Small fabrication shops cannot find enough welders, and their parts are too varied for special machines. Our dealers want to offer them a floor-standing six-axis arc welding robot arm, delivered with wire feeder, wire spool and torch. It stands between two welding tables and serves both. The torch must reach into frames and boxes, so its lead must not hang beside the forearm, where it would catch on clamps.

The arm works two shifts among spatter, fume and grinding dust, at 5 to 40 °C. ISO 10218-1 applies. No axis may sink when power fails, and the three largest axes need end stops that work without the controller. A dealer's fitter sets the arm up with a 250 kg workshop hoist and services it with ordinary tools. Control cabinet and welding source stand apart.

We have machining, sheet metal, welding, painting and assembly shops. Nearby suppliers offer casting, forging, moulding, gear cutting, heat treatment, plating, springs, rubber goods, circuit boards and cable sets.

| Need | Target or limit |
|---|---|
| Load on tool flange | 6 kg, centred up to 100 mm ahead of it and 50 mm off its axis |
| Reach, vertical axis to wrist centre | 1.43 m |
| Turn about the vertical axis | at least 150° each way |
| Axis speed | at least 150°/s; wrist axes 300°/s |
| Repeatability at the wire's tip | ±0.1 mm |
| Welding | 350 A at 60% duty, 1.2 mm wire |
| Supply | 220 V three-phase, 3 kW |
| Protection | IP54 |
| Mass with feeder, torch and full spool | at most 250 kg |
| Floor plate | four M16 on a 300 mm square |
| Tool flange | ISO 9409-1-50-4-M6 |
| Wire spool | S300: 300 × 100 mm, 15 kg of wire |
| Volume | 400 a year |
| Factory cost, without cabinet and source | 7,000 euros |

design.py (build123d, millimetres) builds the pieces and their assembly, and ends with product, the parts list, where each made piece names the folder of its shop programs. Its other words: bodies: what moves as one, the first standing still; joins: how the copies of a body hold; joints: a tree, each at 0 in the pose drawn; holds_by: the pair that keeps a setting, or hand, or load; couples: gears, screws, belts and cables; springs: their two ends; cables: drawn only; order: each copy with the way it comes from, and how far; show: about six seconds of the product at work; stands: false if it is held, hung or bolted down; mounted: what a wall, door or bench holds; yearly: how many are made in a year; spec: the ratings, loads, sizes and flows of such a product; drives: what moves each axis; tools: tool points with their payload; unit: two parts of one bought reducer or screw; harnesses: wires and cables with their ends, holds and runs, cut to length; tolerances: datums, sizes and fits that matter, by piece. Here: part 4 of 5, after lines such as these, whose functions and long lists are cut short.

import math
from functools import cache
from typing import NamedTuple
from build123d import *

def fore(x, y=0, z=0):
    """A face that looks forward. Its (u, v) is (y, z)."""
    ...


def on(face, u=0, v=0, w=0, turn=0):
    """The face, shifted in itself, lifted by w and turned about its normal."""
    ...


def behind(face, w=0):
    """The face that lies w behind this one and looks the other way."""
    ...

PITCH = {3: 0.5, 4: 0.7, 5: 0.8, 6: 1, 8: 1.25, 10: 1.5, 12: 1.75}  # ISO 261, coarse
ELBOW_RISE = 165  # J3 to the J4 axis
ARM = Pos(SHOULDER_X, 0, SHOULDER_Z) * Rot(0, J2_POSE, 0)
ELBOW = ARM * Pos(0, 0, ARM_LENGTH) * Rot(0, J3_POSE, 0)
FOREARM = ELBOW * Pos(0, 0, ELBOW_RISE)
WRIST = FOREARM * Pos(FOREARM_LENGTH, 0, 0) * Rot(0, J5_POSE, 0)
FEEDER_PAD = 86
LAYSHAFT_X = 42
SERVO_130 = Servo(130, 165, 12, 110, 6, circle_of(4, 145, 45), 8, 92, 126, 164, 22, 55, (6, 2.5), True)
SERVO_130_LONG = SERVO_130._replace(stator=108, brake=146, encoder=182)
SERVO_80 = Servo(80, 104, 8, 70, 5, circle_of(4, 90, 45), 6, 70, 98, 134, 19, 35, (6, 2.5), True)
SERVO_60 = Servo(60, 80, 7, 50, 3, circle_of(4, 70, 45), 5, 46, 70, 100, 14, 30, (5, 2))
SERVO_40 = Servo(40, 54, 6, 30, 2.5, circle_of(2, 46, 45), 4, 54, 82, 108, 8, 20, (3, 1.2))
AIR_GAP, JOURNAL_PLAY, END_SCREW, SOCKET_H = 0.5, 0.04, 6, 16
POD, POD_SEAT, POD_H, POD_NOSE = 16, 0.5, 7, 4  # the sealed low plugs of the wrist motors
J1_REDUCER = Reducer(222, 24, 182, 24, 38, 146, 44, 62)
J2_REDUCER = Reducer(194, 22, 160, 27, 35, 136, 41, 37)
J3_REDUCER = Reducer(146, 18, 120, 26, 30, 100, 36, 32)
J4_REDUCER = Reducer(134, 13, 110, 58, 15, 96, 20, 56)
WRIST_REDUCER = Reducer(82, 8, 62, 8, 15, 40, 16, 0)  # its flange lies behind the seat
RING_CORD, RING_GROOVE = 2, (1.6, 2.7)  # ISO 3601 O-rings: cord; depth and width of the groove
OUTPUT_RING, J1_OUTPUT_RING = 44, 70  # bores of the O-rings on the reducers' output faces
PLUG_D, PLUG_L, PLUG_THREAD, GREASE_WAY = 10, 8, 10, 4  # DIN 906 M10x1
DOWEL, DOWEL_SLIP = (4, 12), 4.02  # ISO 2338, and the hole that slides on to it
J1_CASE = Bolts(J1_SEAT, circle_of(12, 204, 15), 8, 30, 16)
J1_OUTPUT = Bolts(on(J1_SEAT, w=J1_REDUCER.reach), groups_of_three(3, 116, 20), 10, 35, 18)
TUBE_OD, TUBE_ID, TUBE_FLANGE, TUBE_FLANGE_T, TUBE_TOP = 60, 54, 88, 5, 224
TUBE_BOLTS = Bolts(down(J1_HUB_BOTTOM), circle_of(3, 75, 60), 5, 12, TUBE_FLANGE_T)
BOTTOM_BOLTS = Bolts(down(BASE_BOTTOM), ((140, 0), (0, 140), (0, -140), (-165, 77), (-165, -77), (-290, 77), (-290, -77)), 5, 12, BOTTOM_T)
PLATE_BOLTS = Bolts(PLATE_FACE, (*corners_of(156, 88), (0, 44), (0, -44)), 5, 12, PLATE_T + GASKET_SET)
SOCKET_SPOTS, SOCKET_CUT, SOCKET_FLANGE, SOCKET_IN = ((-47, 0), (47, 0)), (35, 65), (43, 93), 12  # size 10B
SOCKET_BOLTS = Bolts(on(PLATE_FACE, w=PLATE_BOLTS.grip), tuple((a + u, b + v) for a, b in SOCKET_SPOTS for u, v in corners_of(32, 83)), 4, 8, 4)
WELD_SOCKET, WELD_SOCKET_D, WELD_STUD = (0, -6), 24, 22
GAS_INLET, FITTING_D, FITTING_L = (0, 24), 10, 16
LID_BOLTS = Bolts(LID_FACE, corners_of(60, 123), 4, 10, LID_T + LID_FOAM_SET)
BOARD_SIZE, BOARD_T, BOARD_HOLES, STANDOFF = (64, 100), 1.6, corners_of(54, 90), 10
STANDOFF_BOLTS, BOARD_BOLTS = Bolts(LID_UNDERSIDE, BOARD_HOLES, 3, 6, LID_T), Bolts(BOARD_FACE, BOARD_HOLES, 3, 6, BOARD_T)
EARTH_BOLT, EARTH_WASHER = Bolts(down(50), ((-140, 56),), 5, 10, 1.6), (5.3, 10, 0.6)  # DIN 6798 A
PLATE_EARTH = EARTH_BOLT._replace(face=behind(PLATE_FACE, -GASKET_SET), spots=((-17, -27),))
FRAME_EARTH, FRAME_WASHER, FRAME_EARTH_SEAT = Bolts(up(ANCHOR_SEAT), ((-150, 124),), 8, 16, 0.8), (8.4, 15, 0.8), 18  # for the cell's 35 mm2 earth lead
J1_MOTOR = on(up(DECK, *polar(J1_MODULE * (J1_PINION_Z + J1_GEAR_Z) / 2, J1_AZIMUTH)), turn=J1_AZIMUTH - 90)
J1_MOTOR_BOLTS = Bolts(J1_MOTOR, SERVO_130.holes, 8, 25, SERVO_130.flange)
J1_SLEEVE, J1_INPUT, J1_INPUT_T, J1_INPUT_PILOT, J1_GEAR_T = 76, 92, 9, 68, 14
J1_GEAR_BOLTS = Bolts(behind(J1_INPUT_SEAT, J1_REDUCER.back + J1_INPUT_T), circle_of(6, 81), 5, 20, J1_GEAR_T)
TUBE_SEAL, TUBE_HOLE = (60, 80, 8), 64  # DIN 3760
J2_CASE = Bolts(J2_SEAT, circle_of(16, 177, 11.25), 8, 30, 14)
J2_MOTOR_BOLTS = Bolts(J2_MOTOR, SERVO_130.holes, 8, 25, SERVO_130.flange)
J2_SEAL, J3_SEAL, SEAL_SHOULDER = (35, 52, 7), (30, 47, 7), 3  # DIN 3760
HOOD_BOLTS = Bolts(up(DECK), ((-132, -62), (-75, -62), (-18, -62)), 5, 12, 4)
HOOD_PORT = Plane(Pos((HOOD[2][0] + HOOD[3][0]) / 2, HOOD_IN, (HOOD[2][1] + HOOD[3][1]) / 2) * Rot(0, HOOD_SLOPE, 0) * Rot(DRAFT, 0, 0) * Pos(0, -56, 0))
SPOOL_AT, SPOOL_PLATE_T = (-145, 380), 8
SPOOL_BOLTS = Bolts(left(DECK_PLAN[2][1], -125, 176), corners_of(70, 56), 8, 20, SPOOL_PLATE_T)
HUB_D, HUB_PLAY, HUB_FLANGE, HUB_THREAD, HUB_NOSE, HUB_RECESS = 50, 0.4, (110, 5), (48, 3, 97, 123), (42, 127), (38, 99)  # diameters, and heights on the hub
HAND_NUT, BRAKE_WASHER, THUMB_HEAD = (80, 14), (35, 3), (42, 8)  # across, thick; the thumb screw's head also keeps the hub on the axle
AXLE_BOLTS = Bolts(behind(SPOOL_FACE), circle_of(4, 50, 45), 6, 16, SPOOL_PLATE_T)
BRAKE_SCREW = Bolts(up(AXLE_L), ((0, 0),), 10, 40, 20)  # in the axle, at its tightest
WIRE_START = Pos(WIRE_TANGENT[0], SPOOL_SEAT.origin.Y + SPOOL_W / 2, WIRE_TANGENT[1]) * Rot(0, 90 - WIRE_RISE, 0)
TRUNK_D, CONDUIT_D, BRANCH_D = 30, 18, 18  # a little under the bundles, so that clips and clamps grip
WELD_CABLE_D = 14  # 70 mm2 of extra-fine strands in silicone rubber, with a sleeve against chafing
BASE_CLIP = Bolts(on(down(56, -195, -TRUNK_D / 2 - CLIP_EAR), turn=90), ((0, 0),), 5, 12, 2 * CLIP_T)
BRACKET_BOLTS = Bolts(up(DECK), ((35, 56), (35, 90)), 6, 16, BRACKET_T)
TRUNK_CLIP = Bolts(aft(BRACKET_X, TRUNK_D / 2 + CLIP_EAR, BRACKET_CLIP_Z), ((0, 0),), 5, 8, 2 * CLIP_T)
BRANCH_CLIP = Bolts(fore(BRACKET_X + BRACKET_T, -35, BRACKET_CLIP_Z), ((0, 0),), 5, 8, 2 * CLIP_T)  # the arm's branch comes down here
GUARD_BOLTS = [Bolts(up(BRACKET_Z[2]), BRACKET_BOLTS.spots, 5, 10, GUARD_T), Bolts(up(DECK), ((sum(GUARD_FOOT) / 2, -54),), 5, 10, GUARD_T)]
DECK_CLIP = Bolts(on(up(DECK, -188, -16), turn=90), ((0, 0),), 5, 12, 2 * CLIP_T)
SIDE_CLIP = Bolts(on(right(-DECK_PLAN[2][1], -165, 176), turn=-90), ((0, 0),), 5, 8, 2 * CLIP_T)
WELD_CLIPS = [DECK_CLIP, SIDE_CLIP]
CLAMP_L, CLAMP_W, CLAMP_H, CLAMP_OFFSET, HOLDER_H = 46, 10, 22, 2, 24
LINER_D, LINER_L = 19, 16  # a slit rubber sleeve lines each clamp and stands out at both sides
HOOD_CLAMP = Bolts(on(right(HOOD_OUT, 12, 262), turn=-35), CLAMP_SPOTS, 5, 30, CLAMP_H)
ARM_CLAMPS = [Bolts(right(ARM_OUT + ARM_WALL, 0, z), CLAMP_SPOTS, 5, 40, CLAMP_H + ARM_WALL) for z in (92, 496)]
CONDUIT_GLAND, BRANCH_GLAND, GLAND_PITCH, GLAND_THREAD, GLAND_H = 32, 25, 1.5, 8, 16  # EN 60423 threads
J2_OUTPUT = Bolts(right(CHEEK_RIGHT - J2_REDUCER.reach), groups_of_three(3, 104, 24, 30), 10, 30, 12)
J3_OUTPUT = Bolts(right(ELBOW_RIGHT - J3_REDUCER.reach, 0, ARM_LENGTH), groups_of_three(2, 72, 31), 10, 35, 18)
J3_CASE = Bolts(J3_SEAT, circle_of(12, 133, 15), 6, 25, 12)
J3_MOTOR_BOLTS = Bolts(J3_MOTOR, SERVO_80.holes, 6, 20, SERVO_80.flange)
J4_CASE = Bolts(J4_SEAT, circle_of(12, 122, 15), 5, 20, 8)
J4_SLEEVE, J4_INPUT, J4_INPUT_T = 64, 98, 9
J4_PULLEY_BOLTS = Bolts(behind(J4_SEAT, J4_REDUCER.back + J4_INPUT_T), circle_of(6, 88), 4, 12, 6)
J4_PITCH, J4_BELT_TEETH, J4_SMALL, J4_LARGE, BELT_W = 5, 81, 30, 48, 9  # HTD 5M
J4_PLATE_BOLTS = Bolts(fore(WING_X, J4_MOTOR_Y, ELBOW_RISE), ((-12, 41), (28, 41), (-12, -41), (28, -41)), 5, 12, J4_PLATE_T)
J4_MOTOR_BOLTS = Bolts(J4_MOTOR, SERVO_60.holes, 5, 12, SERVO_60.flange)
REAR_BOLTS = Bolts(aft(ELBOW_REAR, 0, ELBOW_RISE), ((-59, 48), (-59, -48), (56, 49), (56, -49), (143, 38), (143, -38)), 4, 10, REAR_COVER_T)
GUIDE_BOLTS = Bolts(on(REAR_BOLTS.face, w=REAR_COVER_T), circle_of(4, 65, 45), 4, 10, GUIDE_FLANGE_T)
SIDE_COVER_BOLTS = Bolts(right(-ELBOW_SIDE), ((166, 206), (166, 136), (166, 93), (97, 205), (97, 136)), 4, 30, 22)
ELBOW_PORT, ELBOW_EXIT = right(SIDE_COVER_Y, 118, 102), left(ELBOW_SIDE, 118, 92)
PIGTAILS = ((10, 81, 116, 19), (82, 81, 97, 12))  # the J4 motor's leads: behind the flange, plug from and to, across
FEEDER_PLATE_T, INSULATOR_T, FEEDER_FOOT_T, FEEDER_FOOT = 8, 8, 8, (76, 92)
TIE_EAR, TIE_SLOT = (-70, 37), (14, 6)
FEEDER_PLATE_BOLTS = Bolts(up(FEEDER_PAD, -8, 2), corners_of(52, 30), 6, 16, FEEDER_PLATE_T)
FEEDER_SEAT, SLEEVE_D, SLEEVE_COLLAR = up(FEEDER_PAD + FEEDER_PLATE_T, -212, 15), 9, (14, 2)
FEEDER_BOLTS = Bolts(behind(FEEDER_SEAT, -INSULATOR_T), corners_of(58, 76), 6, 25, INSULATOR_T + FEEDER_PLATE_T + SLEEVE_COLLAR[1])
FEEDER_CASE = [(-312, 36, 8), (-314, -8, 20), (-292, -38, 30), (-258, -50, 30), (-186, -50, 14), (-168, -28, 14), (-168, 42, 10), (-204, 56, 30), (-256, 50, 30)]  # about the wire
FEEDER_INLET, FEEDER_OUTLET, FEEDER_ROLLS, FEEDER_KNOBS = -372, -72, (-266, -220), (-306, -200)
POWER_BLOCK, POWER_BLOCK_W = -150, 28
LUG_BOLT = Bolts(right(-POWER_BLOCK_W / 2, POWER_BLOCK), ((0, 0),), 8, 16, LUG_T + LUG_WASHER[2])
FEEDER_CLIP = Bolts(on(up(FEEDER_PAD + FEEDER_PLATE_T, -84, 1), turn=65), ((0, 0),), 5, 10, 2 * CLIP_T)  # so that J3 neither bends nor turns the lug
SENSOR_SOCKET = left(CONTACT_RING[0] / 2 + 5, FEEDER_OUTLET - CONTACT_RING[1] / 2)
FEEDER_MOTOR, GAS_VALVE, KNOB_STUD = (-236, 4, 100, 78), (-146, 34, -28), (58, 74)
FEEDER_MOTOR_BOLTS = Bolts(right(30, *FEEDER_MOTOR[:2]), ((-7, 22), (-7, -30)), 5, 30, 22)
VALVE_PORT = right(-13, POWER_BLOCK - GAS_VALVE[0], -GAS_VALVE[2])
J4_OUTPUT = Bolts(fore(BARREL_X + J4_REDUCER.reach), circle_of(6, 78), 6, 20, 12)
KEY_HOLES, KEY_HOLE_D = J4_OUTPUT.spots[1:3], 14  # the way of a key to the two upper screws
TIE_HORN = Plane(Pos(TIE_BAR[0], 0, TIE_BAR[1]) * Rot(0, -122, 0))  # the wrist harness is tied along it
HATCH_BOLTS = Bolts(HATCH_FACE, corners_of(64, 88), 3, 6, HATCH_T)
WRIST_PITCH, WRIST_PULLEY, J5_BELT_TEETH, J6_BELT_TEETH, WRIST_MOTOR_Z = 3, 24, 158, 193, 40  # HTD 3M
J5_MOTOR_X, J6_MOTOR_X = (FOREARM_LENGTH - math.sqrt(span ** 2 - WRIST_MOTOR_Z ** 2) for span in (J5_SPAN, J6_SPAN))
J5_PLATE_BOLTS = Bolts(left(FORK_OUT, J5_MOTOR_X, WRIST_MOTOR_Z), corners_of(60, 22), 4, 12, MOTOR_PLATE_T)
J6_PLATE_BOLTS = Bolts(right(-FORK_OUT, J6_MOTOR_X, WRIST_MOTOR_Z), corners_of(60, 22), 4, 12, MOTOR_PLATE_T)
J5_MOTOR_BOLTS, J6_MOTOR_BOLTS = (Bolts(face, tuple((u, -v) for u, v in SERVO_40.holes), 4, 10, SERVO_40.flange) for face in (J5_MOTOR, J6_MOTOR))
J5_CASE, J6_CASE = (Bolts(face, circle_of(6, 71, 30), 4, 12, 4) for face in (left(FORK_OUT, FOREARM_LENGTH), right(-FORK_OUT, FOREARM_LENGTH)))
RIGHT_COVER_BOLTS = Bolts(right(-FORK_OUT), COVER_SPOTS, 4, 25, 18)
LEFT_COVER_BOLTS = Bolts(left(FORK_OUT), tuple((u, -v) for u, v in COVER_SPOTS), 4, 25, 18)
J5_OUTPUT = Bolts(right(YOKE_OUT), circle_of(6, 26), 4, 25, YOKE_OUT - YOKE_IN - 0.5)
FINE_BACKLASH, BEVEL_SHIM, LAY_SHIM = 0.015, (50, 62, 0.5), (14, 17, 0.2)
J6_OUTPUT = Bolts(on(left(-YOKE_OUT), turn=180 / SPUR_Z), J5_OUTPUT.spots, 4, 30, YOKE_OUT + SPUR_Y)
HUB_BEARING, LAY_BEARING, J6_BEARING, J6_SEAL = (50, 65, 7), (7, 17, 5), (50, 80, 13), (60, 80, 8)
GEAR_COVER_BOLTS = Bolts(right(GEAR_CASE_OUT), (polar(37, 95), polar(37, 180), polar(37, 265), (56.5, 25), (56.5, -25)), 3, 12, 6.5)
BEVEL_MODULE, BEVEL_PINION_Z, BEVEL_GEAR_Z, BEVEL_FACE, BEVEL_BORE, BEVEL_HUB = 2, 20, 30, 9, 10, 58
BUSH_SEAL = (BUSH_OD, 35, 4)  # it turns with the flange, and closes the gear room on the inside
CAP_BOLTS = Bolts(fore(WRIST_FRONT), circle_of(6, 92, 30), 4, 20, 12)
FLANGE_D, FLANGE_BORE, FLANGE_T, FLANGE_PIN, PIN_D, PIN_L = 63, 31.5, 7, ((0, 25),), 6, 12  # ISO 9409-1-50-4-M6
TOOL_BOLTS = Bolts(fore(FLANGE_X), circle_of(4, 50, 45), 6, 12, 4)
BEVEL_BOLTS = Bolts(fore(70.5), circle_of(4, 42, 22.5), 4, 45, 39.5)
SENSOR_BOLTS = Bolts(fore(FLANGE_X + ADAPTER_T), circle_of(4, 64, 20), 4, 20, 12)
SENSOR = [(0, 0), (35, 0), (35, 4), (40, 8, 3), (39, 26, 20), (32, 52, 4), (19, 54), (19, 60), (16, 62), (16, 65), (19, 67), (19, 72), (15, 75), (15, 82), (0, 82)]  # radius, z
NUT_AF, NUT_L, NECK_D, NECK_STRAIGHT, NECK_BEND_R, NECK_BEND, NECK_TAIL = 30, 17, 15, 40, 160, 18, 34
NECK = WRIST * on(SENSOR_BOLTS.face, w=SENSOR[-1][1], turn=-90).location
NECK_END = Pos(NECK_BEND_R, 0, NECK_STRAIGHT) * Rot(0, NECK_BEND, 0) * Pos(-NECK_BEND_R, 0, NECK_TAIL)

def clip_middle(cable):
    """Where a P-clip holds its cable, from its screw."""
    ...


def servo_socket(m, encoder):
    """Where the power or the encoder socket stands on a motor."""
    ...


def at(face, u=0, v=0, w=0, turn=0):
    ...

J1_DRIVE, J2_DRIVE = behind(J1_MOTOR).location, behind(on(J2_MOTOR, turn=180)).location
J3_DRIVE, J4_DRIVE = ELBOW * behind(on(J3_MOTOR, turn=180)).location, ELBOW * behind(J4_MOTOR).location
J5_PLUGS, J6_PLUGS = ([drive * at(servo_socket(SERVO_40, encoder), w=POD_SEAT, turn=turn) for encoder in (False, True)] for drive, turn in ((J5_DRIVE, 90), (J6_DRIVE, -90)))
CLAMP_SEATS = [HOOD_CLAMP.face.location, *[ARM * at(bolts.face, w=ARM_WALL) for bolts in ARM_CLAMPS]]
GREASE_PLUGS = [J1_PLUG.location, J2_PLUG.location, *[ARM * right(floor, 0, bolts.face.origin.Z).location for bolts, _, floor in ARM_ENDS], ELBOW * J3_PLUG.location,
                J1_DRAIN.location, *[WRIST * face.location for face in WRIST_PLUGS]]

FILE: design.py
# ---------------------------------------------------------------- the parts list
def xyz(place, *offset):
    return [round(v, 3) for v in (place * Pos(*offset) if offset else place).position]


def way(place, *direction):
    return [round(v, 5) for v in ((place * Pos(*direction)).position - place.position).normalized()]


def made(folder, material, finish):
    return {"folder": folder, "material": material, "finish": finish}


def unit(name, material, finish, grams, *threads):
    return {"bought": name, "material": material, "finish": finish, "grams": grams, **({"threads": list(threads)} if threads else {})}


def thread(d, start, end, pitch=None, male=False):
    return {"male": male, "d": d, "pitch": pitch or PITCH[d], "from": list(start), "to": list(end)}


def tapped(bolts, z, depth):
    return [thread(bolts.d, (u, v, z), (u, v, z - depth)) for u, v in bolts.spots]


def servo_pieces(axis, m, rating, grams):
    name = f"AC servo motor {m.frame} frame, 220 V, {rating}, 23-bit multi-turn absolute encoder, keyed shaft, IP65 with its plugs, for {axis}"
    shaft_end = [thread(END_SCREW, (0, 0, m.shaft_l), (0, 0, m.shaft_l - 18))] if m.in_grease else []
    return {f"{axis} motor stator": unit(name, "steel", BLACK, 0.55 * grams), f"{axis} motor rotor": unit(name, "steel", "bright steel", 0.24 * grams, *shaft_end),
            f"{axis} motor brake": unit(name, "steel", BLACK, 0.17 * grams), f"{axis} motor encoder": unit(name, "aluminium", BLACK, 0.04 * grams)}


def lip_seal(size, grams):
    return unit("rotary shaft seal {} x {} x {}, type A, nbr".format(*size), "rubber", "black rubber", grams)


def o_ring(inside):
    return {"bought": f"ORING {inside}x{RING_CORD}"}


def each(*names):
    """All copies of these pieces."""
    return [f"{name}-{k + 1}" for name in names for k in range(sum(len(b.spots) for b in SCREWS[name]) if name in SCREWS else COUNTS.get(name, 1))]


def motor(axis):
    return each(*[f"{axis} motor {part}" for part in ("stator", "brake", "encoder", "plug") if f"{axis} motor {part}" in PIECES])


def put(direction, travel, *copies):
    return {"put": [c for name in copies for c in ([name] if name[0] == "@" or name[-1].isdigit() else each(name))], "from": direction, "travel": travel}


def first(*copies):
    return {"put": put(None, 0, *copies)["put"]}


def group(name, *steps):
    return {"group": name, "steps": list(steps)}


def hinge(name, fixed, moving, place, axis=(0, 0, 1), limits=None, pose=0):
    return {"name": name, "type": "hinge", "on": fixed, "moves": moving, "at": xyz(place), "axis": way(place, *axis),
        **({"range": [v - pose for v in limits]} if limits else {})}


RED, BLACK = "#c8101c paint", "#121212 paint"
IRON, CAST_ALUMINIUM, ALUMINIUM = "ductile iron", "aluminium A356", "aluminium 6061-T6"
SHEET, PLATE, GEAR_STEEL = "steel DC01", "mild steel S235", "case-hardening steel 16MnCr5"
TEMPERED_STEEL = "alloy steel 42CrMo4"
SCREWS = {
    "Bottom cover screw": [BOTTOM_BOLTS], "Connector plate screw": [PLATE_BOLTS], "Panel socket screw": [SOCKET_BOLTS], "Battery lid screw": [LID_BOLTS],
    "Standoff screw, thread lock": [STANDOFF_BOLTS], "Board screw": [BOARD_BOLTS], "Earth screw": [EARTH_BOLT, PLATE_EARTH], "Clip screw": [BASE_CLIP, DECK_CLIP],
    "Short clip screw": [TRUNK_CLIP, BRANCH_CLIP, SIDE_CLIP], "Cable tube screw": [TUBE_BOLTS], "J1 case screw": [J1_CASE], "J1 output screw": [J1_OUTPUT],
    "Centre gear screw, thread lock": [J1_GEAR_BOLTS], "J1 motor screw": [J1_MOTOR_BOLTS], "Harness bracket screw, thread lock": [BRACKET_BOLTS],
    "Hood screw": [HOOD_BOLTS], "Hood clamp screw": [HOOD_CLAMP], "Spool bracket screw, thread lock": [SPOOL_BOLTS], "Spool axle screw": [AXLE_BOLTS],
    "Frame earth screw": [FRAME_EARTH], "J2 case screw": [J2_CASE], "J2 output screw": [J2_OUTPUT], "J2 motor screw": [J2_MOTOR_BOLTS],
    "J3 case screw": [J3_CASE], "J3 output screw": [J3_OUTPUT], "J3 motor screw": [J3_MOTOR_BOLTS], "Arm clamp screw": ARM_CLAMPS,
    "Side cover screw": [SIDE_COVER_BOLTS], "Rear cover screw": [REAR_BOLTS], "Guide tube screw": [GUIDE_BOLTS], "J4 case screw": [J4_CASE],
    "J4 output screw": [J4_OUTPUT], "J4 pulley screw, thread lock": [J4_PULLEY_BOLTS], "J4 plate screw": [J4_PLATE_BOLTS], "J4 motor screw": [J4_MOTOR_BOLTS],
    "J5 motor screw": [J5_MOTOR_BOLTS], "J5 plate screw": [J5_PLATE_BOLTS], "J5 case screw": [J5_CASE], "J5 output screw": [J5_OUTPUT],
    "J6 motor screw": [J6_MOTOR_BOLTS], "J6 plate screw": [J6_PLATE_BOLTS], "J6 case screw": [J6_CASE], "J6 output screw, thread lock": [J6_OUTPUT],
    "Right cover screw": [RIGHT_COVER_BOLTS], "Left cover screw": [LEFT_COVER_BOLTS], "Gear cover screw": [GEAR_COVER_BOLTS],
    "Bevel gear screw, thread lock": [BEVEL_BOLTS], "Bearing cap screw": [CAP_BOLTS], "Adapter screw, thread lock": [TOOL_BOLTS],
    "Sensor screw": [SENSOR_BOLTS], "Feeder bracket screw": [FEEDER_PLATE_BOLTS], "Feeder screw": [FEEDER_BOLTS], "Lug screw": [LUG_BOLT],
    "Feeder clip screw, thread lock": [FEEDER_CLIP], "Hatch screw, thread lock": [HATCH_BOLTS], "Feeder motor screw": [FEEDER_MOTOR_BOLTS],
    "Guard screw, thread lock": GUARD_BOLTS}
COUNTS = {"Panel socket": 2, "Standoff": 4, "Insulating sleeve": 4, "Conduit holder": 2, "Wrist motor plate": 2, "Blanking plug": 2, "Motor O-ring": 2,
          "Output O-ring": 2, "Layshaft bearing outer ring": 2, "Layshaft bearing inner ring": 2, "J5 motor plug": 2, "J6 motor plug": 2,
          "J5 output dowel": 2, "Gear cover dowel": 2}
J1_UNIT = "cycloidal reducer, hollow, size 50, 32.5 to 1, 490 N m, with main bearings for 1764 N m"
J2_UNIT = "cycloidal reducer, size 60, 121 to 1, 600 N m, with main bearings for 2000 N m"
J3_UNIT = "cycloidal reducer, size 20, 121 to 1, 167 N m, with main bearings for 882 N m"
J4_UNIT = "strain wave reducer, large-bore hollow unit 32, 50 to 1, 43 N m, bore 56"
J5_UNIT = "strain wave reducer, flat unit 17 with input shaft, 80 to 1, 22 N m"
J6_UNIT = "strain wave reducer, flat unit 17 with input shaft, 30 to 1, 8.8 N m"
FEEDER = "four-roll wire feeder 24 V 80 W, 1 to 18 m/min, with gas valve and central torch connector with two control contacts"
FEEDER_PARTS = ("Feeder housing", "Rear pressure knob", "Front pressure knob", "Feeder motor", "Feeder power block", "Feeder gas valve", "Feeder contact ring")
BLOCK_SPIGOT = (FEEDER_CASE[5][0], 0, 0), (FEEDER_CASE[5][0] - 10, 0, 0)
TORCH = "air-cooled MIG swan neck 350 A, with its nut"
TORCH_MOUNT = "collision sensor torch mount for hollow wrists, with insulated rotary coupling for current, gas and wire, and two slip rings for its contact"
BEVELS = f"precision bevel gear module {BEVEL_MODULE}, hardened, lapped as a pair, finish bored"
PIECES = {
    "Base": made("base", "cast iron", BLACK), "Turret": made("turret", IRON, RED), "Lower arm": made("lower_arm", IRON, RED),
    "Turret hood": made("turret_hood", CAST_ALUMINIUM, RED), "Elbow housing": made("elbow_housing", CAST_ALUMINIUM, RED),
    "Elbow side cover": made("elbow_side_cover", CAST_ALUMINIUM, RED), "Forearm": made("forearm", CAST_ALUMINIUM, RED),
    "Wrist housing": made("wrist_housing", CAST_ALUMINIUM, RED), "Wrist gear cover": made("wrist_gear_cover", ALUMINIUM, RED),
    "Right belt cover": made("right_belt_cover", CAST_ALUMINIUM, BLACK), "Left belt cover": made("left_belt_cover", CAST_ALUMINIUM, BLACK),
    "Cable tube": made("cable_tube", "steel C45", "blackened steel"), "J1 centre gear": made("j1_centre_gear", GEAR_STEEL, "steel"),
    "J1 pinion": made("j1_pinion", GEAR_STEEL, "steel"), "Spool axle": made("spool_axle", ALUMINIUM, "anodised aluminium"),
    "J4 pulley": made("j4_pulley", ALUMINIUM, "anodised aluminium"), "J4 guide tube": made("j4_guide_tube", "acetal (POM)", "black plastic"),
    "J6 drive hub": made("j6_drive_hub", TEMPERED_STEEL, "steel"), "J6 drive gear": made("j6_drive_gear", GEAR_STEEL, "steel"),
    "J6 layshaft": made("j6_layshaft", GEAR_STEEL, "steel"), "Tool flange": made("tool_flange", TEMPERED_STEEL, "blackened steel"),
    "J6 bearing cap": made("j6_bearing_cap", ALUMINIUM, BLACK), "Wrist guide bush": made("wrist_guide_bush", ALUMINIUM, "anodised aluminium"),
    "Torch adapter": made("torch_adapter", ALUMINIUM, "aluminium"), "Bottom cover": made("bottom_cover", SHEET, BLACK),
    "Connector plate": made("connector_plate", PLATE, BLACK), "Battery lid": made("battery_lid", SHEET, BLACK),
    "Connector gasket": made("connector_gasket", "rubber NBR", "black rubber"), "Harness bracket": made("harness_bracket", PLATE, BLACK),
    "Spool bracket": made("spool_bracket", PLATE, BLACK), "Spool brake washer": made("spool_brake_washer", SHEET, "zinc steel"),
    "Spool brake spring": made("spool_brake_spring", "spring steel", "steel"), "Cable tube grommet": made("cable_tube_grommet", "silicone", "black rubber"),
    "Stop pin": made("stop_pin", "steel C45", "blackened steel"), "Stop buffer": made("stop_buffer", "TPU", "black rubber"),
    "Spool brake felt": made("spool_brake_felt", "felt", "grey felt"), "Cable clamp": made("cable_clamp", ALUMINIUM, "aluminium"),
    "Conduit holder": made("conduit_holder", ALUMINIUM, "aluminium"), "Elbow rear cover": made("elbow_rear_cover", PLATE, RED),
    "J4 motor plate": made("j4_motor_plate", PLATE, "zinc steel"), "Wrist motor plate": made("wrist_motor_plate", PLATE, "zinc steel"),
    "Feeder bracket": made("feeder_bracket", PLATE, BLACK), "Pinion washer": made("pinion_washer", SHEET, "steel"),
    "Feeder insulator": made("feeder_insulator", "phenolic laminate", "black plastic"), "Battery board": made("battery_board", "FR4", "green"),
    "Forearm hatch": made("forearm_hatch", SHEET, RED), "Battery lid gasket": made("battery_lid_gasket", "foam", "black rubber"),
    "Harness guard": made("harness_guard", SHEET, BLACK),
    **servo_pieces("J1", SERVO_130, "1.5 kW, 7.2 N m, 3600 rpm top, brake 12 N m", 7000),
    **servo_pieces("J2", SERVO_130_LONG, "2 kW, 9.5 N m, 3600 rpm top, brake 16 N m", 8400),
    **servo_pieces("J3", SERVO_80, "750 W, 2.4 N m, 5000 rpm top, brake 3.2 N m", 2900),
    **servo_pieces("J4", SERVO_60, "200 W, 0.64 N m, 6000 rpm top, brake 1.5 N m", 1200),
    **servo_pieces("J5", SERVO_40, "100 W, 0.32 N m, 6000 rpm top, brake 0.35 N m", 600),
    **servo_pieces("J6", SERVO_40, "100 W, 0.32 N m, 6000 rpm top, brake 0.35 N m", 600),
    "J1 reducer case": unit(J1_UNIT, "steel", "grey steel", 6600), "J1 reducer output": unit(J1_UNIT, "steel", "bright steel", 7300,
        *tapped(J1_OUTPUT, J1_REDUCER.reach, J1_OUTPUT.thread)),
    "J1 reducer input": unit(J1_UNIT, "steel", "bright steel", 600, *tapped(J1_GEAR_BOLTS, -J1_REDUCER.back - J1_INPUT_T, 1 - J1_INPUT_T)),
    "J2 reducer case": unit(J2_UNIT, "steel", RED, 3600), "J2 reducer output": unit(J2_UNIT, "steel", RED, 5100,
        *tapped(J2_OUTPUT, J2_REDUCER.reach, J2_OUTPUT.thread)),
    "J2 input gear": unit(J2_UNIT, "steel", "bright steel", 260),
    "J3 reducer case": unit(J3_UNIT, "steel", RED, 2000), "J3 reducer output": unit(J3_UNIT, "steel", RED, 2600,
        *tapped(J3_OUTPUT, J3_REDUCER.reach, J3_OUTPUT.thread)),
    "J3 input gear": unit(J3_UNIT, "steel", "bright steel", 130),
    "J4 reducer case": unit(J4_UNIT, "steel", BLACK, 1100), "J4 reducer output": unit(J4_UNIT, "steel", "bright steel", 950,
        *tapped(J4_OUTPUT, J4_REDUCER.reach, J4_OUTPUT.thread)),
    "J4 reducer input": unit(J4_UNIT, "steel", "bright steel", 550, *tapped(J4_PULLEY_BOLTS, -J4_REDUCER.back - J4_INPUT_T, 1 - J4_INPUT_T)),
    **{f"{axis} reducer {part}": entry for axis, name in (("J5", J5_UNIT), ("J6", J6_UNIT)) for part, entry in (
        ("case", unit(name, "steel", "grey steel", 340)), ("input", unit(name, "steel", "bright steel", 50)),
        ("output", unit(name, "steel", "bright steel", 140, *tapped(J5_OUTPUT, WRIST_REDUCER.reach, J5_OUTPUT.thread))))},
    "J4 belt": unit(f"timing belt HTD 5M, 9 wide, {J4_BELT_TEETH * J4_PITCH} long", "rubber", "black rubber", 14),
    "J5 belt": unit(f"timing belt HTD 3M, 9 wide, {J5_BELT_TEETH * WRIST_PITCH} long", "rubber", "black rubber", 11),
    "J6 belt": unit(f"timing belt HTD 3M, 9 wide, {J6_BELT_TEETH * WRIST_PITCH} long", "rubber", "black rubber", 13),
    "J4 motor pulley": unit("hubless timing pulley HTD 5M, 30 teeth, 9 mm belt, bore 14 with keyway 5", "aluminium", "aluminium", 52, thread(4, (7, 0, 0), (21, 0, 0))),
    "Wrist pulley": unit("hubless timing pulley HTD 3M, 24 teeth, 9 mm belt, bore 8 with keyway 3", "aluminium", "aluminium", 11, thread(4, (4, 0, 0), (9.8, 0, 0))),
    "J4 set screw, thread lock": {"bought": "ISO4026 M4x5"}, "Wrist set screw, thread lock": {"bought": "ISO4026 M4x5"},
    "Bevel pinion": unit(f"{BEVELS}, {BEVEL_PINION_Z} teeth", "steel", "steel", 65),
    "Bevel gear": unit(f"{BEVELS}, {BEVEL_GEAR_Z} teeth", "steel", "steel", 170, *tapped(BEVEL_BOLTS, BEVEL_BOLTS.face.origin.X - LAYSHAFT_X, BEVEL_BOLTS.thread)),
    "Layshaft key": unit("parallel key DIN6885 A 3 x 3 x 10, steel C45", "steel", "steel", 0.7), "Flange dowel": {"bought": f"ISO2338 {PIN_D}x{PIN_L}"},
    **{name: {"bought": "ISO2338 {}x{}".format(*DOWEL)} for name in ("J5 output dowel", "Gear cover dowel")},
    **{name: unit("shim ring {} x {} x {}, from a set in steps of 0.02".format(*size), "steel", "steel", grams)
       for name, size, grams in (("Bevel gear shim", BEVEL_SHIM, 4), ("Layshaft shim", LAY_SHIM, 0.1))},
    **{f"{piece} {ring} ring": unit(name, "bearing steel", "ground steel", grams) for ring in ("outer", "inner") for piece, name, grams in (
        ("Hub bearing", "sealed ball bearing 61810-2RS, 50 x 65 x 7, 6.1 kN", 26), ("Layshaft bearing", "deep groove ball bearing 7 x 17 x 5, 1.6 kN", 2.6),
        ("J6 bearing", "crossed roller bearing 50 x 80 x 13, split outer ring, 20.9 kN", 135))},
    "Cable tube seal": lip_seal(TUBE_SEAL, 39), "J2 lip seal": lip_seal(J2_SEAL, 17), "J3 lip seal": lip_seal(J3_SEAL, 15), "J6 lip seal": lip_seal(J6_SEAL, 39),
    "J6 inner seal": lip_seal(BUSH_SEAL, 3), "End cap seal": unit("end cap seal 37 x 7, nbr on steel", "rubber", "black rubber", 9),
    **{f"{name} O-ring": o_ring(size.pilot - 2 * RING_CORD) for name, size in (
        ("J1 case", J1_REDUCER), ("J2 case", J2_REDUCER), ("J3 case", J3_REDUCER), ("Motor", SERVO_130), ("J3 motor", SERVO_80))},
    "Output O-ring": o_ring(OUTPUT_RING), "J1 output O-ring": o_ring(J1_OUTPUT_RING), "Cable tube O-ring": o_ring(TUBE_OD),
    "Grease plug": unit("screw plug DIN 906 M10x1", "steel", "blackened steel", 4, thread(PLUG_D, (0, 0, 0), (0, 0, -PLUG_L), 1, True)),
    "Panel socket": unit("heavy-duty panel socket size 10B, 42 crimp contacts and a leading earth contact, 250 V 10 A", "aluminium", "dark grey paint", 160),
    "Welding socket": unit("welding panel socket 50-70, 400 A, insulated", "brass", "black plastic", 95, thread(WELD_SOCKET_D, (0, 0, 0), (0, 0, -12), 1.5, True)),
    "Welding socket nut": unit("panel nut M24x1.5", "PA6", "black plastic", 3, thread(WELD_SOCKET_D, (0, 0, 0), (0, 0, 6), 1.5)),
    "Gas fitting": unit("push-in bulkhead fitting 6 mm, M10x1", "brass", "nickel", 16, thread(FITTING_D, (0, 0, 0), (0, 0, -FITTING_L), 1, True)),
    "Conduit fitting": unit("insulating wire conduit coupling, M10x1", "PA6-GF30", "black plastic", 4, thread(FITTING_D, (0, 0, 0), (0, 0, -FITTING_L), 1, True)),
    "Earth lock washer": unit("serrated lock washer DIN 6798 A 5.3", "spring steel", "zinc steel", 0.3),
    "Frame earth washer": unit("serrated lock washer DIN 6798 A 8.4", "spring steel", "zinc steel", 0.8),
    "Lug washer": unit("conical spring washer DIN 6796 for M8, pressed flat", "spring steel", "zinc steel", 3),
    "Saddle edge strip": unit(f"edge protection strip for {SPOOL_PLATE_T} mm plate, 70 long", "PA6", "black plastic", 3),
    "Clamp liner": unit(f"slit rubber cable sleeve {WELD_CABLE_D} x {LINER_D} x {LINER_L}, CR", "rubber", "black rubber", 2),
    "Standoff": unit("brass spacer post, tapped M3 through, 10 long", "brass", "brass", 1.6, thread(3, (0, 0, 0), (0, 0, STANDOFF))),
    "Harness clip": unit(f"cushioned loop clamp DIN 3016 for a bundle of {TRUNK_D}", "steel", "zinc steel", 14),
    "Branch clip": unit(f"cushioned loop clamp DIN 3016 for a bundle of {BRANCH_D}", "steel", "blackened steel", 11),
    "Welding cable clip": unit(f"cushioned loop clamp DIN 3016 for a cable of {WELD_CABLE_D}", "steel", "blackened steel", 8),
    "Conduit gland": unit(f"straight fitting M32x1.5 for protective sleeving {CONDUIT_D}", "PA6", "black plastic", 14,
        thread(CONDUIT_GLAND, (0, 0, 0), (0, 0, -GLAND_THREAD), GLAND_PITCH, True)),
    "Elbow gland": unit(f"sleeving gland M25x1.5 for a bundle of {BRANCH_D}", "PA6", "black plastic", 10,
        thread(BRANCH_GLAND, (0, 0, 0), (0, 0, -GLAND_THREAD), GLAND_PITCH, True)),
    "Blanking plug": unit(f"rubber blanking bung for a {KEY_HOLE_D} mm hole", "rubber", "#c8101c rubber", 2),
    "Spool hub": unit("spool hub for S300 wire spools, with drive pin, for an axle of 25", "PA6", "black plastic", 210,
        thread(HUB_THREAD[0], (0, 0, HUB_THREAD[3]), (0, 0, HUB_THREAD[2]), HUB_THREAD[1], True)),
    "Spool hand nut": unit("hand nut M48x3 for a spool hub", "PA6", "black plastic", 45, thread(HUB_THREAD[0], (0, 0, 0), (0, 0, HAND_NUT[1]), HUB_THREAD[1])),
    "Spool brake screw": unit("flat knurled thumb screw M10x40, head 42, with nylon locking patch", "steel", "blackened steel", 110,
        thread(BRAKE_SCREW.d, (0, 0, 0), (0, 0, -BRAKE_SCREW.length), male=True)),
    "Wire spool": unit("spool S300 of welding wire 1.2 mm, 15 kg, wrapped", "PS", "black plastic", 650),
    "Wire pack": unit("spool S300 of welding wire 1.2 mm, 15 kg, wrapped", "steel", "#1c1e20 plastic", 15000),
    "Feeder housing": unit(FEEDER, "aluminium", "aluminium", 1580, *[thread(FEEDER_BOLTS.d,
        *[xyz(FEEDER_SEAT.location, u, v, INSULATOR_T - ELBOW_RISE + w) for w in (0, FEEDER_FOOT_T)])
                                                                     for u, v in FEEDER_BOLTS.spots],
                           *[thread(6, *[(x, 0, z) for z in KNOB_STUD], male=True) for x in FEEDER_KNOBS], thread(10, *BLOCK_SPIGOT, 1)),
    "Insulating sleeve": unit("insulating top-hat sleeve for M6, glass epoxy", "FR4", "black plastic", 1),
    **{f"{side} pressure knob": unit(FEEDER, "aluminium", "aluminium", 16, thread(6, *[(0, 0, z) for z in KNOB_STUD])) for side in ("Rear", "Front")},
    "Feeder motor": unit(FEEDER, "steel", "aluminium", 1500, *[thread(5, (u, -v, 0), (u, -v, FEEDER_MOTOR_BOLTS.thread)) for u, v in FEEDER_MOTOR_BOLTS.spots]),
    "Feeder gas valve": unit(FEEDER, "brass", "black plastic", 140, thread(8, xyz(VALVE_PORT.location), xyz(VALVE_PORT.location, 0, 0, -12), 1)),
    "Feeder power block": unit(FEEDER, "brass", "brass", 280, thread(8, (POWER_BLOCK, -POWER_BLOCK_W / 2, 0), (POWER_BLOCK, -2, 0)),
    thread(10, *BLOCK_SPIGOT, 1, True),
                               thread(8, (POWER_BLOCK, GAS_VALVE[1] - 3, 0), (POWER_BLOCK, GAS_VALVE[1] - 15, 0), 1, True)),
    "Feeder contact ring": unit(FEEDER, "PA6-GF30", "black plastic", 10),
    "Torch swivel": unit(TORCH_MOUNT, "PA6", "black plastic", 80),  # its brass core is not drawn apart from its insulating jacket
    "Collision sensor": unit(TORCH_MOUNT, "aluminium", "#121212 plastic", 750,
                             thread(22, (0, 0, SENSOR[-1][1] + NUT_L - 5), (0, 0, SENSOR[-1][1]), 1.5, True)),
    "Swan neck": unit(TORCH, "copper", "stainless steel", 190, thread(12, xyz(NECK_END, 0, 0, 10), xyz(NECK_END), 1, True),
        thread(6, xyz(NECK_END, 0, 0, 10), xyz(NECK_END))),
    "Neck nut": unit(TORCH, "brass", "brass", 60, thread(22, (0, 0, 0), (0, 0, NUT_L - 3), 1.5)),
    "Contact tip": unit("contact tip M6 for 1.2 mm wire, with gas diffuser", "copper", "copper", 11, thread(6, (0, 0, 10), (0, 0, 3), male=True)),
    "Gas nozzle": unit("insulated gas nozzle 12 mm, M12x1", "copper", "nickel", 36, thread(12, (0, 0, 0), (0, 0, 12), 1)),
    "Pinion screw, thread lock": {"bought": "ISO4762 M6x16"}, "Input gear screw, thread lock": {"bought": "ISO4762 M6x35"},
    **{name: {"bought": f"ISO4762 M{sets[0].d}x{sets[0].length}"} for name, sets in SCREWS.items()}}
PIECES |= {name: PIECES[name] | {"finish": RED} for name in ("J2 case screw", "J2 output screw", "J3 case screw", "J3 output screw")}
PIECES |= {f"J4 motor {lead} lead": unit(PIECES["J4 motor stator"]["bought"], "PA6", "black plastic", 15) for lead in ("power", "encoder")}
PIECES |= {f"{axis} motor plug": unit(PIECES[f"{axis} motor stator"]["bought"], "PA6", "black plastic", 4) for axis in ("J5", "J6")}

# ---------------------------------------------------------------- order of assembly
# The belts are endless
# The clips in the base and on the bracket, the earth and lug screws, the glands, the side cover and the connector plate
# are closed only when the harnesses are in
ABOVE, BELOW, LEFT, RIGHT, FRONT, REAR = [0, 0, 1], [0, 0, -1], [0, 1, 0], [0, -1, 0], [1, 0, 0], [-1, 0, 0]
AHEAD, ASTERN, OVER, UNDER = way(ELBOW, 1, 0, 0), way(ELBOW, -1, 0, 0), way(ELBOW, 0, 0, 1), way(ELBOW, 0, 0, -1)
TOOLWARD, WRISTWARD = way(WRIST, 1, 0, 0), way(WRIST, -1, 0, 0)


def coaxial_motor(axis, ring, k):
    """J2 and J3: the input gear is keyed and screwed to its motor on the bench, and goes through the lip seal from the dry side."""
    return [group(f"{axis} motor", first(*motor(axis), f"{axis} motor rotor"), put(RIGHT, 70, ring), put(RIGHT, 70, f"{axis} input gear"),
                  put(RIGHT, 50, f"Input gear screw, thread lock-{k}")),
            put(LEFT, 140, f"@{axis} motor"), put(LEFT, 170, f"{axis} motor screw")]


def plug(k):
    return put(way(GREASE_PLUGS[k - 1], 0, 0, 1), 30, f"Grease plug-{k}")


def wrist_drive(axis, k, outside, inside):
    """J5 and J6: the motor on its plate, both pulleys and the belt."""
    steps = [group(f"{axis} motor", first(*motor(axis), f"{axis} motor rotor"), put(outside, 30, f"Wrist motor plate-{k}"), put(inside, 120, f"{axis} motor screw")),
             put(outside, 130, f"@{axis} motor"), put(outside, 30, f"{axis} plate screw")]
    for n in (2 * k - 1, 2 * k):
        steps += [put(outside, 30, f"Wrist pulley-{n}"), put(AHEAD, 15, f"Wrist set screw, thread lock-{n}")]
    return [*steps, {"put": each(f"{axis} belt"), "in_place": "wound"}]


ORDER = [
    group("foot", first("Turret"),
          group("J1 reducer", first("J1 reducer case", "J1 reducer output", "J1 reducer input"), put(ABOVE, 50, "J1 case O-ring"), put(ABOVE, 30, "J1 centre gear"),
              put(ABOVE, 40, "Centre gear screw, thread lock")),
          put(BELOW, 80, "@J1 reducer"), put(BELOW, 60, "J1 case screw"), put(BELOW, 50, "Stop pin-1"), put(BELOW, 40, "Stop buffer-1"),
          put(BELOW, 20, "J1 output O-ring"), put(BELOW, 60, "Base"), put(BELOW, 110, "J1 output screw"),
          put(BELOW, 90, "Cable tube O-ring"), put(BELOW, 230, "Cable tube"), put(BELOW, 90, "Cable tube screw"), put(ABOVE, 30, "Cable tube seal"),
          put(BELOW, 90, "Harness clip-1", "Earth lock washer-1"), put(BELOW, 90, "Clip screw-1", "Earth screw-1")),
    first("@foot"), plug(6), put(ABOVE, 20, "Frame earth washer"), put(ABOVE, 30, "Frame earth screw"), put(ABOVE, 20, "Cable tube grommet"),
    group("J1 motor", first(*motor("J1"), "J1 motor rotor"), put(BELOW, 70, "Motor O-ring-1"), put(BELOW, 60, "J1 pinion"), put(BELOW, 20, "Pinion washer"),
        put(BELOW, 30, "Pinion screw, thread lock")),
    put(ABOVE, 100, "@J1 motor"), put(ABOVE, 170, "J1 motor screw"), put(ABOVE, 30, "Grease plug-1"),
    put(LEFT, 70, "J2 lip seal"), group("J2 reducer", first("J2 reducer case", "J2 reducer output"), put(LEFT, 50, "J2 case O-ring")),
    put(RIGHT, 90, "@J2 reducer"), put(RIGHT, 60, "J2 case screw"), *coaxial_motor("J2", "Motor O-ring-2", 1),
    plug(2), put(RIGHT, 20, "Output O-ring-1"),
    group("arm", first("Lower arm"), put(LEFT, 50, "Stop pin-2", "Stop pin-3"), put(LEFT, 30, "Stop buffer-2", "Stop buffer-3")),
    put(RIGHT, 60, "@arm"), put(RIGHT, 140, "J2 output screw"), put(RIGHT, 110, "Grease plug-3"),
    group("elbow", first("Elbow housing"), put(LEFT, 50, "J3 lip seal"),
          group("J3 reducer", first("J3 reducer case", "J3 reducer output"), put(LEFT, 50, "J3 case O-ring")),
          put(RIGHT, 80, "@J3 reducer"), put(RIGHT, 50, "J3 case screw"), *coaxial_motor("J3", "J3 motor O-ring", 2),
          plug(5), put(RIGHT, 20, "Output O-ring-2"),
          group("J4 reducer", first("J4 reducer case", "J4 reducer output", "J4 reducer input"), put(ASTERN, 20, "J4 pulley"),
                put(ASTERN, 90, "J4 pulley screw, thread lock")),
          put(AHEAD, 160, "@J4 reducer"), put(AHEAD, 40, "J4 case screw")),
    put(LEFT, 60, "@elbow"), put(RIGHT, 140, "J3 output screw"), put(RIGHT, 110, "Grease plug-4"),
    group("J4 motor", first(*motor("J4"), "J4 motor rotor", "J4 motor power lead", "J4 motor encoder lead"), put(ASTERN, 40, "J4 motor plate"),
          put(AHEAD, 110, "J4 motor screw"), put(ASTERN, 30, "J4 motor pulley"), put(RIGHT, 30, "J4 set screw, thread lock")),
    put(AHEAD, 50, "@J4 motor"), put(AHEAD, 30, "J4 plate screw"), {"put": each("J4 belt"), "in_place": "wound"},
    put(ASTERN, 20, "Elbow rear cover"), put(ASTERN, 25, "Rear cover screw"), put(ASTERN, 220, "J4 guide tube"), put(ASTERN, 25, "Guide tube screw"),
    put(AHEAD, 40, "Forearm"), put(AHEAD, 420, "J4 output screw"), put(AHEAD, 230, "Blanking plug"),

    group("wrist", first("Wrist housing"), put(TOOLWARD, 60, "Wrist guide bush"), put(RIGHT, 20, "Gear cover dowel"),
          group("layshaft", first("J6 layshaft"), put(TOOLWARD, 25, "Layshaft key"), put(LEFT, 25, "Bevel pinion"),
                put(LEFT, 15, "Layshaft bearing outer ring-1", "Layshaft bearing inner ring-1"),
                put(RIGHT, 15, "Layshaft bearing outer ring-2", "Layshaft bearing inner ring-2")),
          put(RIGHT, 50, "@layshaft"),
          group("gear cover", first("Wrist gear cover"), put(LEFT, 20, "Hub bearing outer ring", "Hub bearing inner ring"), put(LEFT, 20, "Layshaft shim")),
          put(RIGHT, 30, "@gear cover"), put(RIGHT, 30, "Gear cover screw"),
          group("flange", first("Tool flange"), put(WRISTWARD, 20, "J6 inner seal"),
                group("cap", first("J6 bearing cap"), put(TOOLWARD, 20, "J6 lip seal")), put(WRISTWARD, 50, "@cap"),
                put(WRISTWARD, 30, "J6 bearing outer ring", "J6 bearing inner ring"), put(WRISTWARD, 20, "Bevel gear shim"), put(WRISTWARD, 20, "Bevel gear"),
                put(TOOLWARD, 60, "Bevel gear screw, thread lock")),
          put(TOOLWARD, 60, "@flange"), put(TOOLWARD, 40, "Bearing cap screw"), plug(7), plug(8)),
    put(TOOLWARD, 120, "@wrist"), put(LEFT, 30, "J5 output dowel"),
    put(LEFT, 40, "J5 reducer case", "J5 reducer output", "J5 reducer input"), put(LEFT, 30, "J5 case screw"), put(RIGHT, 130, "J5 output screw"),
    put(LEFT, 20, "End cap seal"),
    group("J6 reducer", first("J6 reducer case", "J6 reducer output", "J6 reducer input"), put(LEFT, 20, "J6 drive hub"), put(LEFT, 20, "J6 drive gear"),
        put(LEFT, 40, "J6 output screw, thread lock")),
    put(RIGHT, 60, "@J6 reducer"), put(RIGHT, 30, "J6 case screw"),
    *wrist_drive("J5", 1, LEFT, RIGHT), *wrist_drive("J6", 2, RIGHT, LEFT),
    group("feeder", first(*FEEDER_PARTS), put(RIGHT, 60, "Feeder motor screw")),
    put(OVER, 30, "Feeder bracket"), put(OVER, 30, "Feeder bracket screw"), put(OVER, 20, "Welding cable clip-3"), put(OVER, 20, "Feeder clip screw, thread lock"),
    put(OVER, 20, "Feeder insulator"), put(OVER, 30, "@feeder"), put(UNDER, 20, "Insulating sleeve"), put(UNDER, 40, "Feeder screw"),
    put(TOOLWARD, 20, "Flange dowel"), put(TOOLWARD, 20, "Torch adapter"), put(TOOLWARD, 30, "Adapter screw, thread lock"),
    put(TOOLWARD, 50, "Collision sensor", "Torch swivel"), put(TOOLWARD, 80, "Sensor screw"),
    put(TOOLWARD, 40, "Swan neck", "Neck nut"), put(way(NECK * NECK_END, 0, 0, 1), 20, "Contact tip"), put(way(NECK * NECK_END, 0, 0, 1), 50, "Gas nozzle"),
    group("bracket", first("Harness bracket"), put(REAR, 30, "Harness clip-2"), put(REAR, 30, "Short clip screw-1"),
          put(FRONT, 30, "Branch clip"), put(FRONT, 30, "Short clip screw-2")),
    put(ABOVE, 40, "@bracket"), put(ABOVE, 50, "Harness bracket screw, thread lock"),
    group("hood", first("Turret hood"), put(way(HOOD_PORT.location, 0, 0, 1), 20, "Conduit gland-1")), put(RIGHT, 120, "@hood"), put(ABOVE, 30, "Hood screw"),
    put(LEFT, 20, "Elbow gland"),
    group("side cover", first("Elbow side cover"), put(RIGHT, 20, "Conduit gland-2")), put(RIGHT, 40, "@side cover"), put(RIGHT, 50, "Side cover screw"),
    group("connector plate", first("Connector plate"), put(REAR, 30, "Panel socket", "Welding socket", "Gas fitting"), put(REAR, 40, "Panel socket screw"),
        put(FRONT, 30, "Welding socket nut", "Earth lock washer-2"), put(FRONT, 30, "Earth screw-2")),
    put(REAR, 20, "Connector gasket"), put(REAR, 40, "@connector plate"), put(REAR, 40, "Connector plate screw"),
    put(RIGHT, 30, "Lug washer"), put(RIGHT, 30, "Lug screw"),
    put(ABOVE, 30, "Welding cable clip-1"), put(ABOVE, 30, "Clip screw-2"), put(RIGHT, 30, "Welding cable clip-2"), put(RIGHT, 30, "Short clip screw-3"),
    put(ABOVE, 150, "Harness guard"), put(ABOVE, 30, "Guard screw, thread lock"),
    put(RIGHT, 30, "Clamp liner-1"), put(RIGHT, 30, "Cable clamp-1"), put(RIGHT, 30, "Hood clamp screw"),
    {"put": ["Conduit holder-1"], "path": [[0, 12, 0], [-70 * v for v in way(ARM, 0, 0, 1)], [0, -70, 0]]},
    {"put": ["Conduit holder-2"], "path": [[0, 12, 0], [70 * v for v in way(ARM, 0, 0, 1)], [0, -70, 0]]},
    put(RIGHT, 30, "Clamp liner-2", "Clamp liner-3"), put(RIGHT, 30, "Cable clamp-2", "Cable clamp-3"), put(RIGHT, 50, "Arm clamp screw"),
    group("battery", first("Battery lid"), put(BELOW, 20, "Standoff"), put(ABOVE, 20, "Standoff screw, thread lock"), put(BELOW, 20, "Battery board"),
        put(BELOW, 30, "Board screw")),
    put(ABOVE, 20, "Battery lid gasket"), put(ABOVE, 40, "@battery"), put(ABOVE, 20, "Battery lid screw"),
    put(BELOW, 9, "Bottom cover"), put(BELOW, 20, "Bottom cover screw"),
    put(OVER, 20, "Forearm hatch"), put(OVER, 20, "Hatch screw, thread lock"),
    put(RIGHT, 40, "Right belt cover"), put(RIGHT, 50, "Right cover screw"), put(LEFT, 40, "Left belt cover"), put(LEFT, 50, "Left cover screw"),
    group("spool holder", first("Spool bracket"), put(LEFT, 20, "Spool axle"), put(RIGHT, 30, "Spool axle screw"),
          put(way(WIRE_START, 0, 0, 1), 30, "Conduit fitting"), put(ABOVE, 40, "Saddle edge strip")),
    put(LEFT, 40, "@spool holder"), put(LEFT, 30, "Spool bracket screw, thread lock"), put(LEFT, 130, "Spool brake felt"), put(LEFT, 130, "Spool hub"),
    put(LEFT, 50, "Spool brake washer"), put(LEFT, 50, "Spool brake spring"), put(LEFT, 50, "Spool brake screw"),
    put(LEFT, 150, "Wire spool", "Wire pack"), put(LEFT, 50, "Spool hand nut")]


# ---------------------------------------------------------------- wiring
# Servo drivers, brake relays, the two-channel stop circuit and the welding source stand in their own cabinets; the arm ends at its connector plate.
#   Motors, 220 V from six drivers, power socket:   J1 6 A on 1.5 mm2, J2 8 A on 2.5 mm2, J3 4 A on 0.75 mm2, J4 1.6 A, J5 and J6 1 A on 0.5 mm2, each with its earth core
#   Brakes, 24 V 3 A in all, power socket:          one relay output and one pair each; they close when the stop button cuts the drivers
#   Feeder motor 24 V 3.5 A, gas valve 24 V 0.3 A:  from the welding source, power socket
#   Encoders, 5 V 0.1 A each, signal socket:        one screened cable each to its driver; 3.6 V from the battery board keeps their turn counts
#   Collision sensor, 24 V 10 mA, signal socket:    an opening contact in the stop circuit: a plug at the feeder's central connector,
#                                                   the pair in the torch cable, and the two slip rings of the torch swivel
#   Earth:                                          the power socket's leading contact to the plate and the base; the cell's own lead to the screw on a foot
#   Welding current, 350 A at 60% duty, on 70 mm2:  welding socket, seven cores of 10 mm2 through J1, a crimped splice under the guard, one cable
#                                                   to the feeder's power block, then the torch cable; gas runs beside it
# Feeder, torch and welding wire are at welding voltage: the feeder's insulator, the plastic spool and the conduit's coupling part them from the earthed arm.
WELD_AMPS, WELD_DUTY, WELD_CORES = 350, 0.6, 7
WELD_RMS = round(WELD_AMPS * math.sqrt(WELD_DUTY))
MOTOR_WIRING = {"J1": ("1.5 mm2 flex", 6, 0.8), "J2": ("2.5 mm2 flex", 8, 0.8), "J3": ("0.75 mm2 flex", 4, 0.5),
                "J4": ("0.5 mm2 flex", 1.6, 0.3), "J5": ("0.5 mm2 flex", 1, 0.3), "J6": ("0.5 mm2 flex", 1, 0.3)}  # wire, motor amps, brake amps


def end(copy, by, place, **words):
    """A harness's end; the wires leave along the place's z."""
    return {"on": copy, "by": by, "at": xyz(place), "out": way(place, 0, 0, 1), "row": way(place, 1, 0, 0), **words}


def hold(place, offset=(0, 0, 0), along=(0, 0, 1), **words):
    return {"at": xyz(place, *offset), "along": way(place, *along), **words}


def run(cover, *via, **words):
    return {"via": list(via), "cover": cover, **words}


def motor_ends(axis, plugs, places, **words):
    return {f"{axis} {role}": end(f"{axis} motor {copy}-1", plug, place, fitted_in_place=True, keyed=f"marked and coded for {axis}", **words)
            for role, copy, plug, place in zip(("power", "encoder"), ("brake", "encoder"), plugs, places)}


def socket_mouths(drive, m, turn=0):
    return [drive * at(servo_socket(m, encoder), w=SOCKET_H, turn=turn) for encoder in (False, True)]


def wrist_motor_ends(axis, seats):
    ends = motor_ends(axis, ("M12 power 6", "M8 6"), [seat * fore(POD / 2 + POD_NOSE, 0, POD_H / 2).location for seat in seats])
    return {name: words | {"drawn": f"{axis} motor plug-{k}"} for k, (name, words) in enumerate(ends.items(), 1)}


def motor_wires(k, axis, size, amps, brake):
    cores = [("U", f"{size} brown", amps), ("V", f"{size} black", amps), ("W", f"{size} grey", amps), ("PE", f"{size} green-yellow", 0),
             ("BRAKE+", "0.34 mm2 flex red", brake), ("BRAKE-", "0.34 mm2 flex blue", brake)]
    return [*[[net if net == "PE" else f"{axis}_{net}", f"power.{6 * k + pin}", f"{axis} power.{pin}", wire, load]
              for pin, (net, wire, load) in enumerate(cores, 1)],
            [f"BAT{k + 1}", f"battery.{2 * k + 1}", f"{axis} encoder.5", "AWG26 PTFE orange", 0.001],
            ["GND", f"battery.{2 * k + 2}", f"{axis} encoder.6", "AWG26 PTFE white", 0.001]]


def encoder_cable(k, axis):
    cores = (("+5V", "brown", 0.1), ("0V", "white", 0.1), ("SD+", "green", 0.02), ("SD-", "yellow", 0.02))
    return {"kind": "4x0.14 screened torsion robot cable", "from": "signal", "to": f"{axis} encoder",
            "cores": [[f"{axis}_{net}", str(4 * k + pin), str(pin), colour, amps] for pin, (net, colour, amps) in enumerate(cores, 1)]}


def inside_plate(spot, depth):
    return behind(on(SOCKET_BOLTS.face, *spot, turn=90), depth).location


# Everything passes J1 in one trunk on the axis, 500 free between its clips. Its cores are fine-stranded, torsion rated and no more than 7 across,
# and lie loose and greased in the braid, so that each slides and none is wrung; the stiff welding cable begins on the turret
ARM_HARNESS = {
    "name": "Arm", "after": "Lug screw-1",
    "ends": {
        **{name: end("Connector plate-1", "heavy-duty 42", inside_plate(spot, SOCKET_IN), drawn=f"Panel socket-{k}", amps=10, fitted_in_place=True,
            keyed="coding pins")
           for k, name, spot in zip((1, 2), ("power", "signal"), SOCKET_SPOTS)},
        "gas in": end("Gas fitting-1", "fitting", inside_plate(GAS_INLET, FITTING_L)),
        "earth": end("Earth screw-1", "ring M5", Plane(xyz(at(EARTH_BOLT.face, *EARTH_BOLT.spots[0], EARTH_WASHER[2])), BELOW, REAR).location),
        "plate earth": end("Earth screw-2", "ring M5", Plane(xyz(at(PLATE_EARTH.face, *PLATE_EARTH.spots[0], EARTH_WASHER[2])), FRONT, ABOVE).location),
        "battery": {"board": "Battery board-1", "ref": "J1"},
        "weld in": end("Welding socket-1", "ferrule", inside_plate(WELD_SOCKET, WELD_STUD), amps=400, mm2=70),
        "splice": {"by": "splice", "body": "turret", "at": [-120, -38, 233], "along": REAR, "amps": 400, "mm2": 70},
        "weld out": end("Lug screw-1", "ring M8", FOREARM * Plane(LUG_BOLT.face.origin, RIGHT, BELOW).location, amps=400, mm2=70, fitted_in_place=True),
        **motor_ends("J1", ("M17 6", "M12 8"), socket_mouths(J1_DRIVE, SERVO_130), exit=way(J1_MOTOR.location, 0, -1, 0)),
        **motor_ends("J2", ("M17 6", "M12 8"), socket_mouths(J2_DRIVE, SERVO_130_LONG), exit=BELOW),
        **motor_ends("J3", ("M17 6", "M12 8"), socket_mouths(J3_DRIVE, SERVO_80), exit=OVER),
        **{f"J4 {role}": end(f"J4 motor {part}-1", plug, J4_DRIVE * fore(tip, 0, -back).location, drawn=f"J4 motor {role} lead-1", fitted_in_place=True,
                             keyed="marked and coded for J4")
           for (role, part, plug), (back, _, tip, _) in zip((("power", "stator", "M17 6"), ("encoder", "encoder", "M8 6")), PIGTAILS)},
        **wrist_motor_ends("J5", J5_PLUGS), **wrist_motor_ends("J6", J6_PLUGS),
        "sensor": end("Feeder contact ring-1", "M8 3", FOREARM * SENSOR_SOCKET.location, fitted_in_place=True),
        "feeder": end("Feeder motor-1", "M12 power 4", FOREARM * fore(FEEDER_MOTOR[0] + FEEDER_MOTOR[2] / 2, 62, FEEDER_MOTOR[1]).location, fitted_in_place=True),
        "valve": end("Feeder gas valve-1", "spade 4.8", FOREARM * Pos(*GAS_VALVE) * fore(15, 0, -8).location, pitch=10),
        "gas out": end("Feeder gas valve-1", "fitting", FOREARM * Pos(*GAS_VALVE) * fore(25, 0, 14).location)},
    "holds": {
        "cellar": hold(BASE_CLIP.face.location, clip_middle(TRUNK_D), LEFT, by="Harness clip-1"),
        "turret": hold(TRUNK_CLIP.face.location, clip_middle(TRUNK_D), LEFT, by="Harness clip-2"),
        **{f"clip {k}": hold(seat, clip_middle(WELD_CABLE_D), LEFT, by=f"Welding cable clip-{k}")
           for k, seat in enumerate([*[clip.face.location for clip in WELD_CLIPS], ELBOW * FEEDER_CLIP.face.location], 1)},
        **{f"clamp {k}": hold(seat, (CLAMP_OFFSET, 0, LINER_D / 2 - 0.2), LEFT, by=f"Clamp liner-{k}") for k, seat in enumerate(CLAMP_SEATS, 1)},
        "branch": hold(BRANCH_CLIP.face.location, clip_middle(BRANCH_D), LEFT, by="Branch clip-1"),
        **{f"holder {k}": hold(ARM * behind(bolts.face).location, (0, 0, CONDUIT_D / 2), LEFT, by=f"Conduit holder-{k}") for k, bolts in enumerate(ARM_CLAMPS, 1)},
        **{name: hold(seat, (0, 0, GLAND_H / 4), by=copy) for name, seat, copy in (
            ("hood", HOOD_PORT.location, "Conduit gland-1"), ("elbow in", ELBOW * ELBOW_PORT.location, "Conduit gland-2"),
                ("elbow out", ELBOW * ELBOW_EXIT.location, "Elbow gland-1"))},
        "bracket": hold(ELBOW, (TIE_EAR[0], TIE_EAR[1] + 7, FEEDER_PAD + FEEDER_PLATE_T + 6), (1, 0, 0), tie="Feeder bracket-1"),
        "forearm": hold(FOREARM * TIE_HORN.location, (9.5, 0, 13), tie="Forearm-1")},
    "runs": [
        run("ties", "power", 150, "cellar"), run("ties", "signal", 150, "cellar"), ["gas in", 125, "cellar"], run("ties", "weld in", 125, "cellar"),
        ["power", 75, "plate earth"], ["plate earth", 215, "earth"], run("sleeve", "battery", 160, "cellar"),
        run("braid", "cellar", 500, [-60, 0, 37], [-18, 0, 53], [0, 0, 92], [0, 0, 220], "turret"),
        run("sleeve", "turret", 260, [8, 15, 402], [40, 45, 395], [45, 90, 345], "J1 power"), run("sleeve", "turret", 160, [0, 30, 402], "J1 encoder"),
        run("sleeve", "turret", 260, [20, 15, 402], [45, 55, 370], [60, 100, 335], "J2 power"),
        run("sleeve", "turret", 290, [15, 20, 405], [45, 65, 375], [75, 140, 350], "J2 encoder"),
        run("braid", "turret", 118, [16, -27, 406], "branch", 235, [28, -58, 290], [15, -80, 250], [15, -115, 243], "hood"),
        run("braid", "turret", 290, [-12, -27, 402], [-28, -52, 360], [-45, -50, 280], [-80, -43, 240], "splice"),
        run("sleeve", "splice", 68, "clip 1", 210, [-240, -95, 212], "clip 2", 199, "clamp 1"),
        run("sleeve", "clamp 1", 332, xyz(ARM, -10, -203, -10), "clamp 2", 400, "clamp 3", 425, xyz(ELBOW, -25, -165, 95), "clip 3", 95, "weld out"),
        run("sleeve", "hood", 320, xyz(ARM, -20, -165, -10), "holder 1", 406, "holder 2", 300, xyz(ELBOW, 30, -165, 70), "elbow in"),
        run("braid", "elbow in", 180, "elbow out"),
        run("sleeve", "elbow out", 270, xyz(ELBOW, 20, 110, 85), "J3 power"), run("sleeve", "elbow out", 270, xyz(ELBOW, 20, 130, 85), "J3 encoder"),
        # The two loops that join the J4 motor's hanging plugs to the harness
        run("sleeve", "elbow out", 140, xyz(ELBOW, 115, 125, 30), "J4 power"), run("sleeve", "elbow out", 190, xyz(ELBOW, 175, 140, 35), "J4 encoder"),
        run("braid", "elbow out", 235, xyz(ELBOW, 75, 110, 96), "bracket"), run("sleeve", "bracket", 115, "feeder"), ["bracket", 65, "valve"],
        ["bracket", 105, "gas out"], run("sleeve", "bracket", 90, "sensor"),
        run("braid", "elbow out", 550, xyz(ELBOW, 75, 125, 92), xyz(ELBOW, 15, 60, 150), xyz(FOREARM, 79, 10, 13), xyz(FOREARM, 280, 0, 17), "forearm"),
        run("shrink", "forearm", 48, "J6 power"), run("shrink", "forearm", 56, "J6 encoder"),
        run("shrink", "forearm", 110, xyz(FOREARM, J6_MOTOR_X, -16, 65), "J5 power"), run("shrink", "forearm", 110, xyz(FOREARM, J6_MOTOR_X, -25, 65), "J5 encoder")],
    "wires": [
        *[wire for k, (axis, sizes) in enumerate(MOTOR_WIRING.items()) for wire in motor_wires(k, axis, *sizes)],
        ["FEED+", "power.37", "feeder.1", "0.75 mm2 flex red", 3.5], ["FEED-", "power.38", "feeder.2", "0.75 mm2 flex black", 3.5],
        ["VALVE+", "power.39", "valve.1", "0.5 mm2 flex red", 0.3], ["VALVE-", "power.40", "valve.2", "0.5 mm2 flex black", 0.3],
        ["PE", "power.PE", "plate earth.1", "4 mm2 green-yellow"], ["PE", "plate earth.1", "earth.1", "4 mm2 green-yellow"],
        *[["WELD", "weld in.1", "splice.1", "10 mm2 silicone flex black", round(WELD_RMS / WELD_CORES)] for _ in range(WELD_CORES)],
        ["WELD", "splice.1", "weld out.1", "70 mm2 silicone black", WELD_RMS],
        ["CRASH1", "signal.25", "sensor.1", "0.34 mm2 flex violet", 0.01], ["CRASH2", "signal.26", "sensor.3", "0.34 mm2 flex grey", 0.01]],
    "cables": [*[encoder_cable(k, axis) for k, axis in enumerate(MOTOR_WIRING)], {"kind": "black PU hose 6x4", "d": 6, "from": "gas in", "to": "gas out"}]}
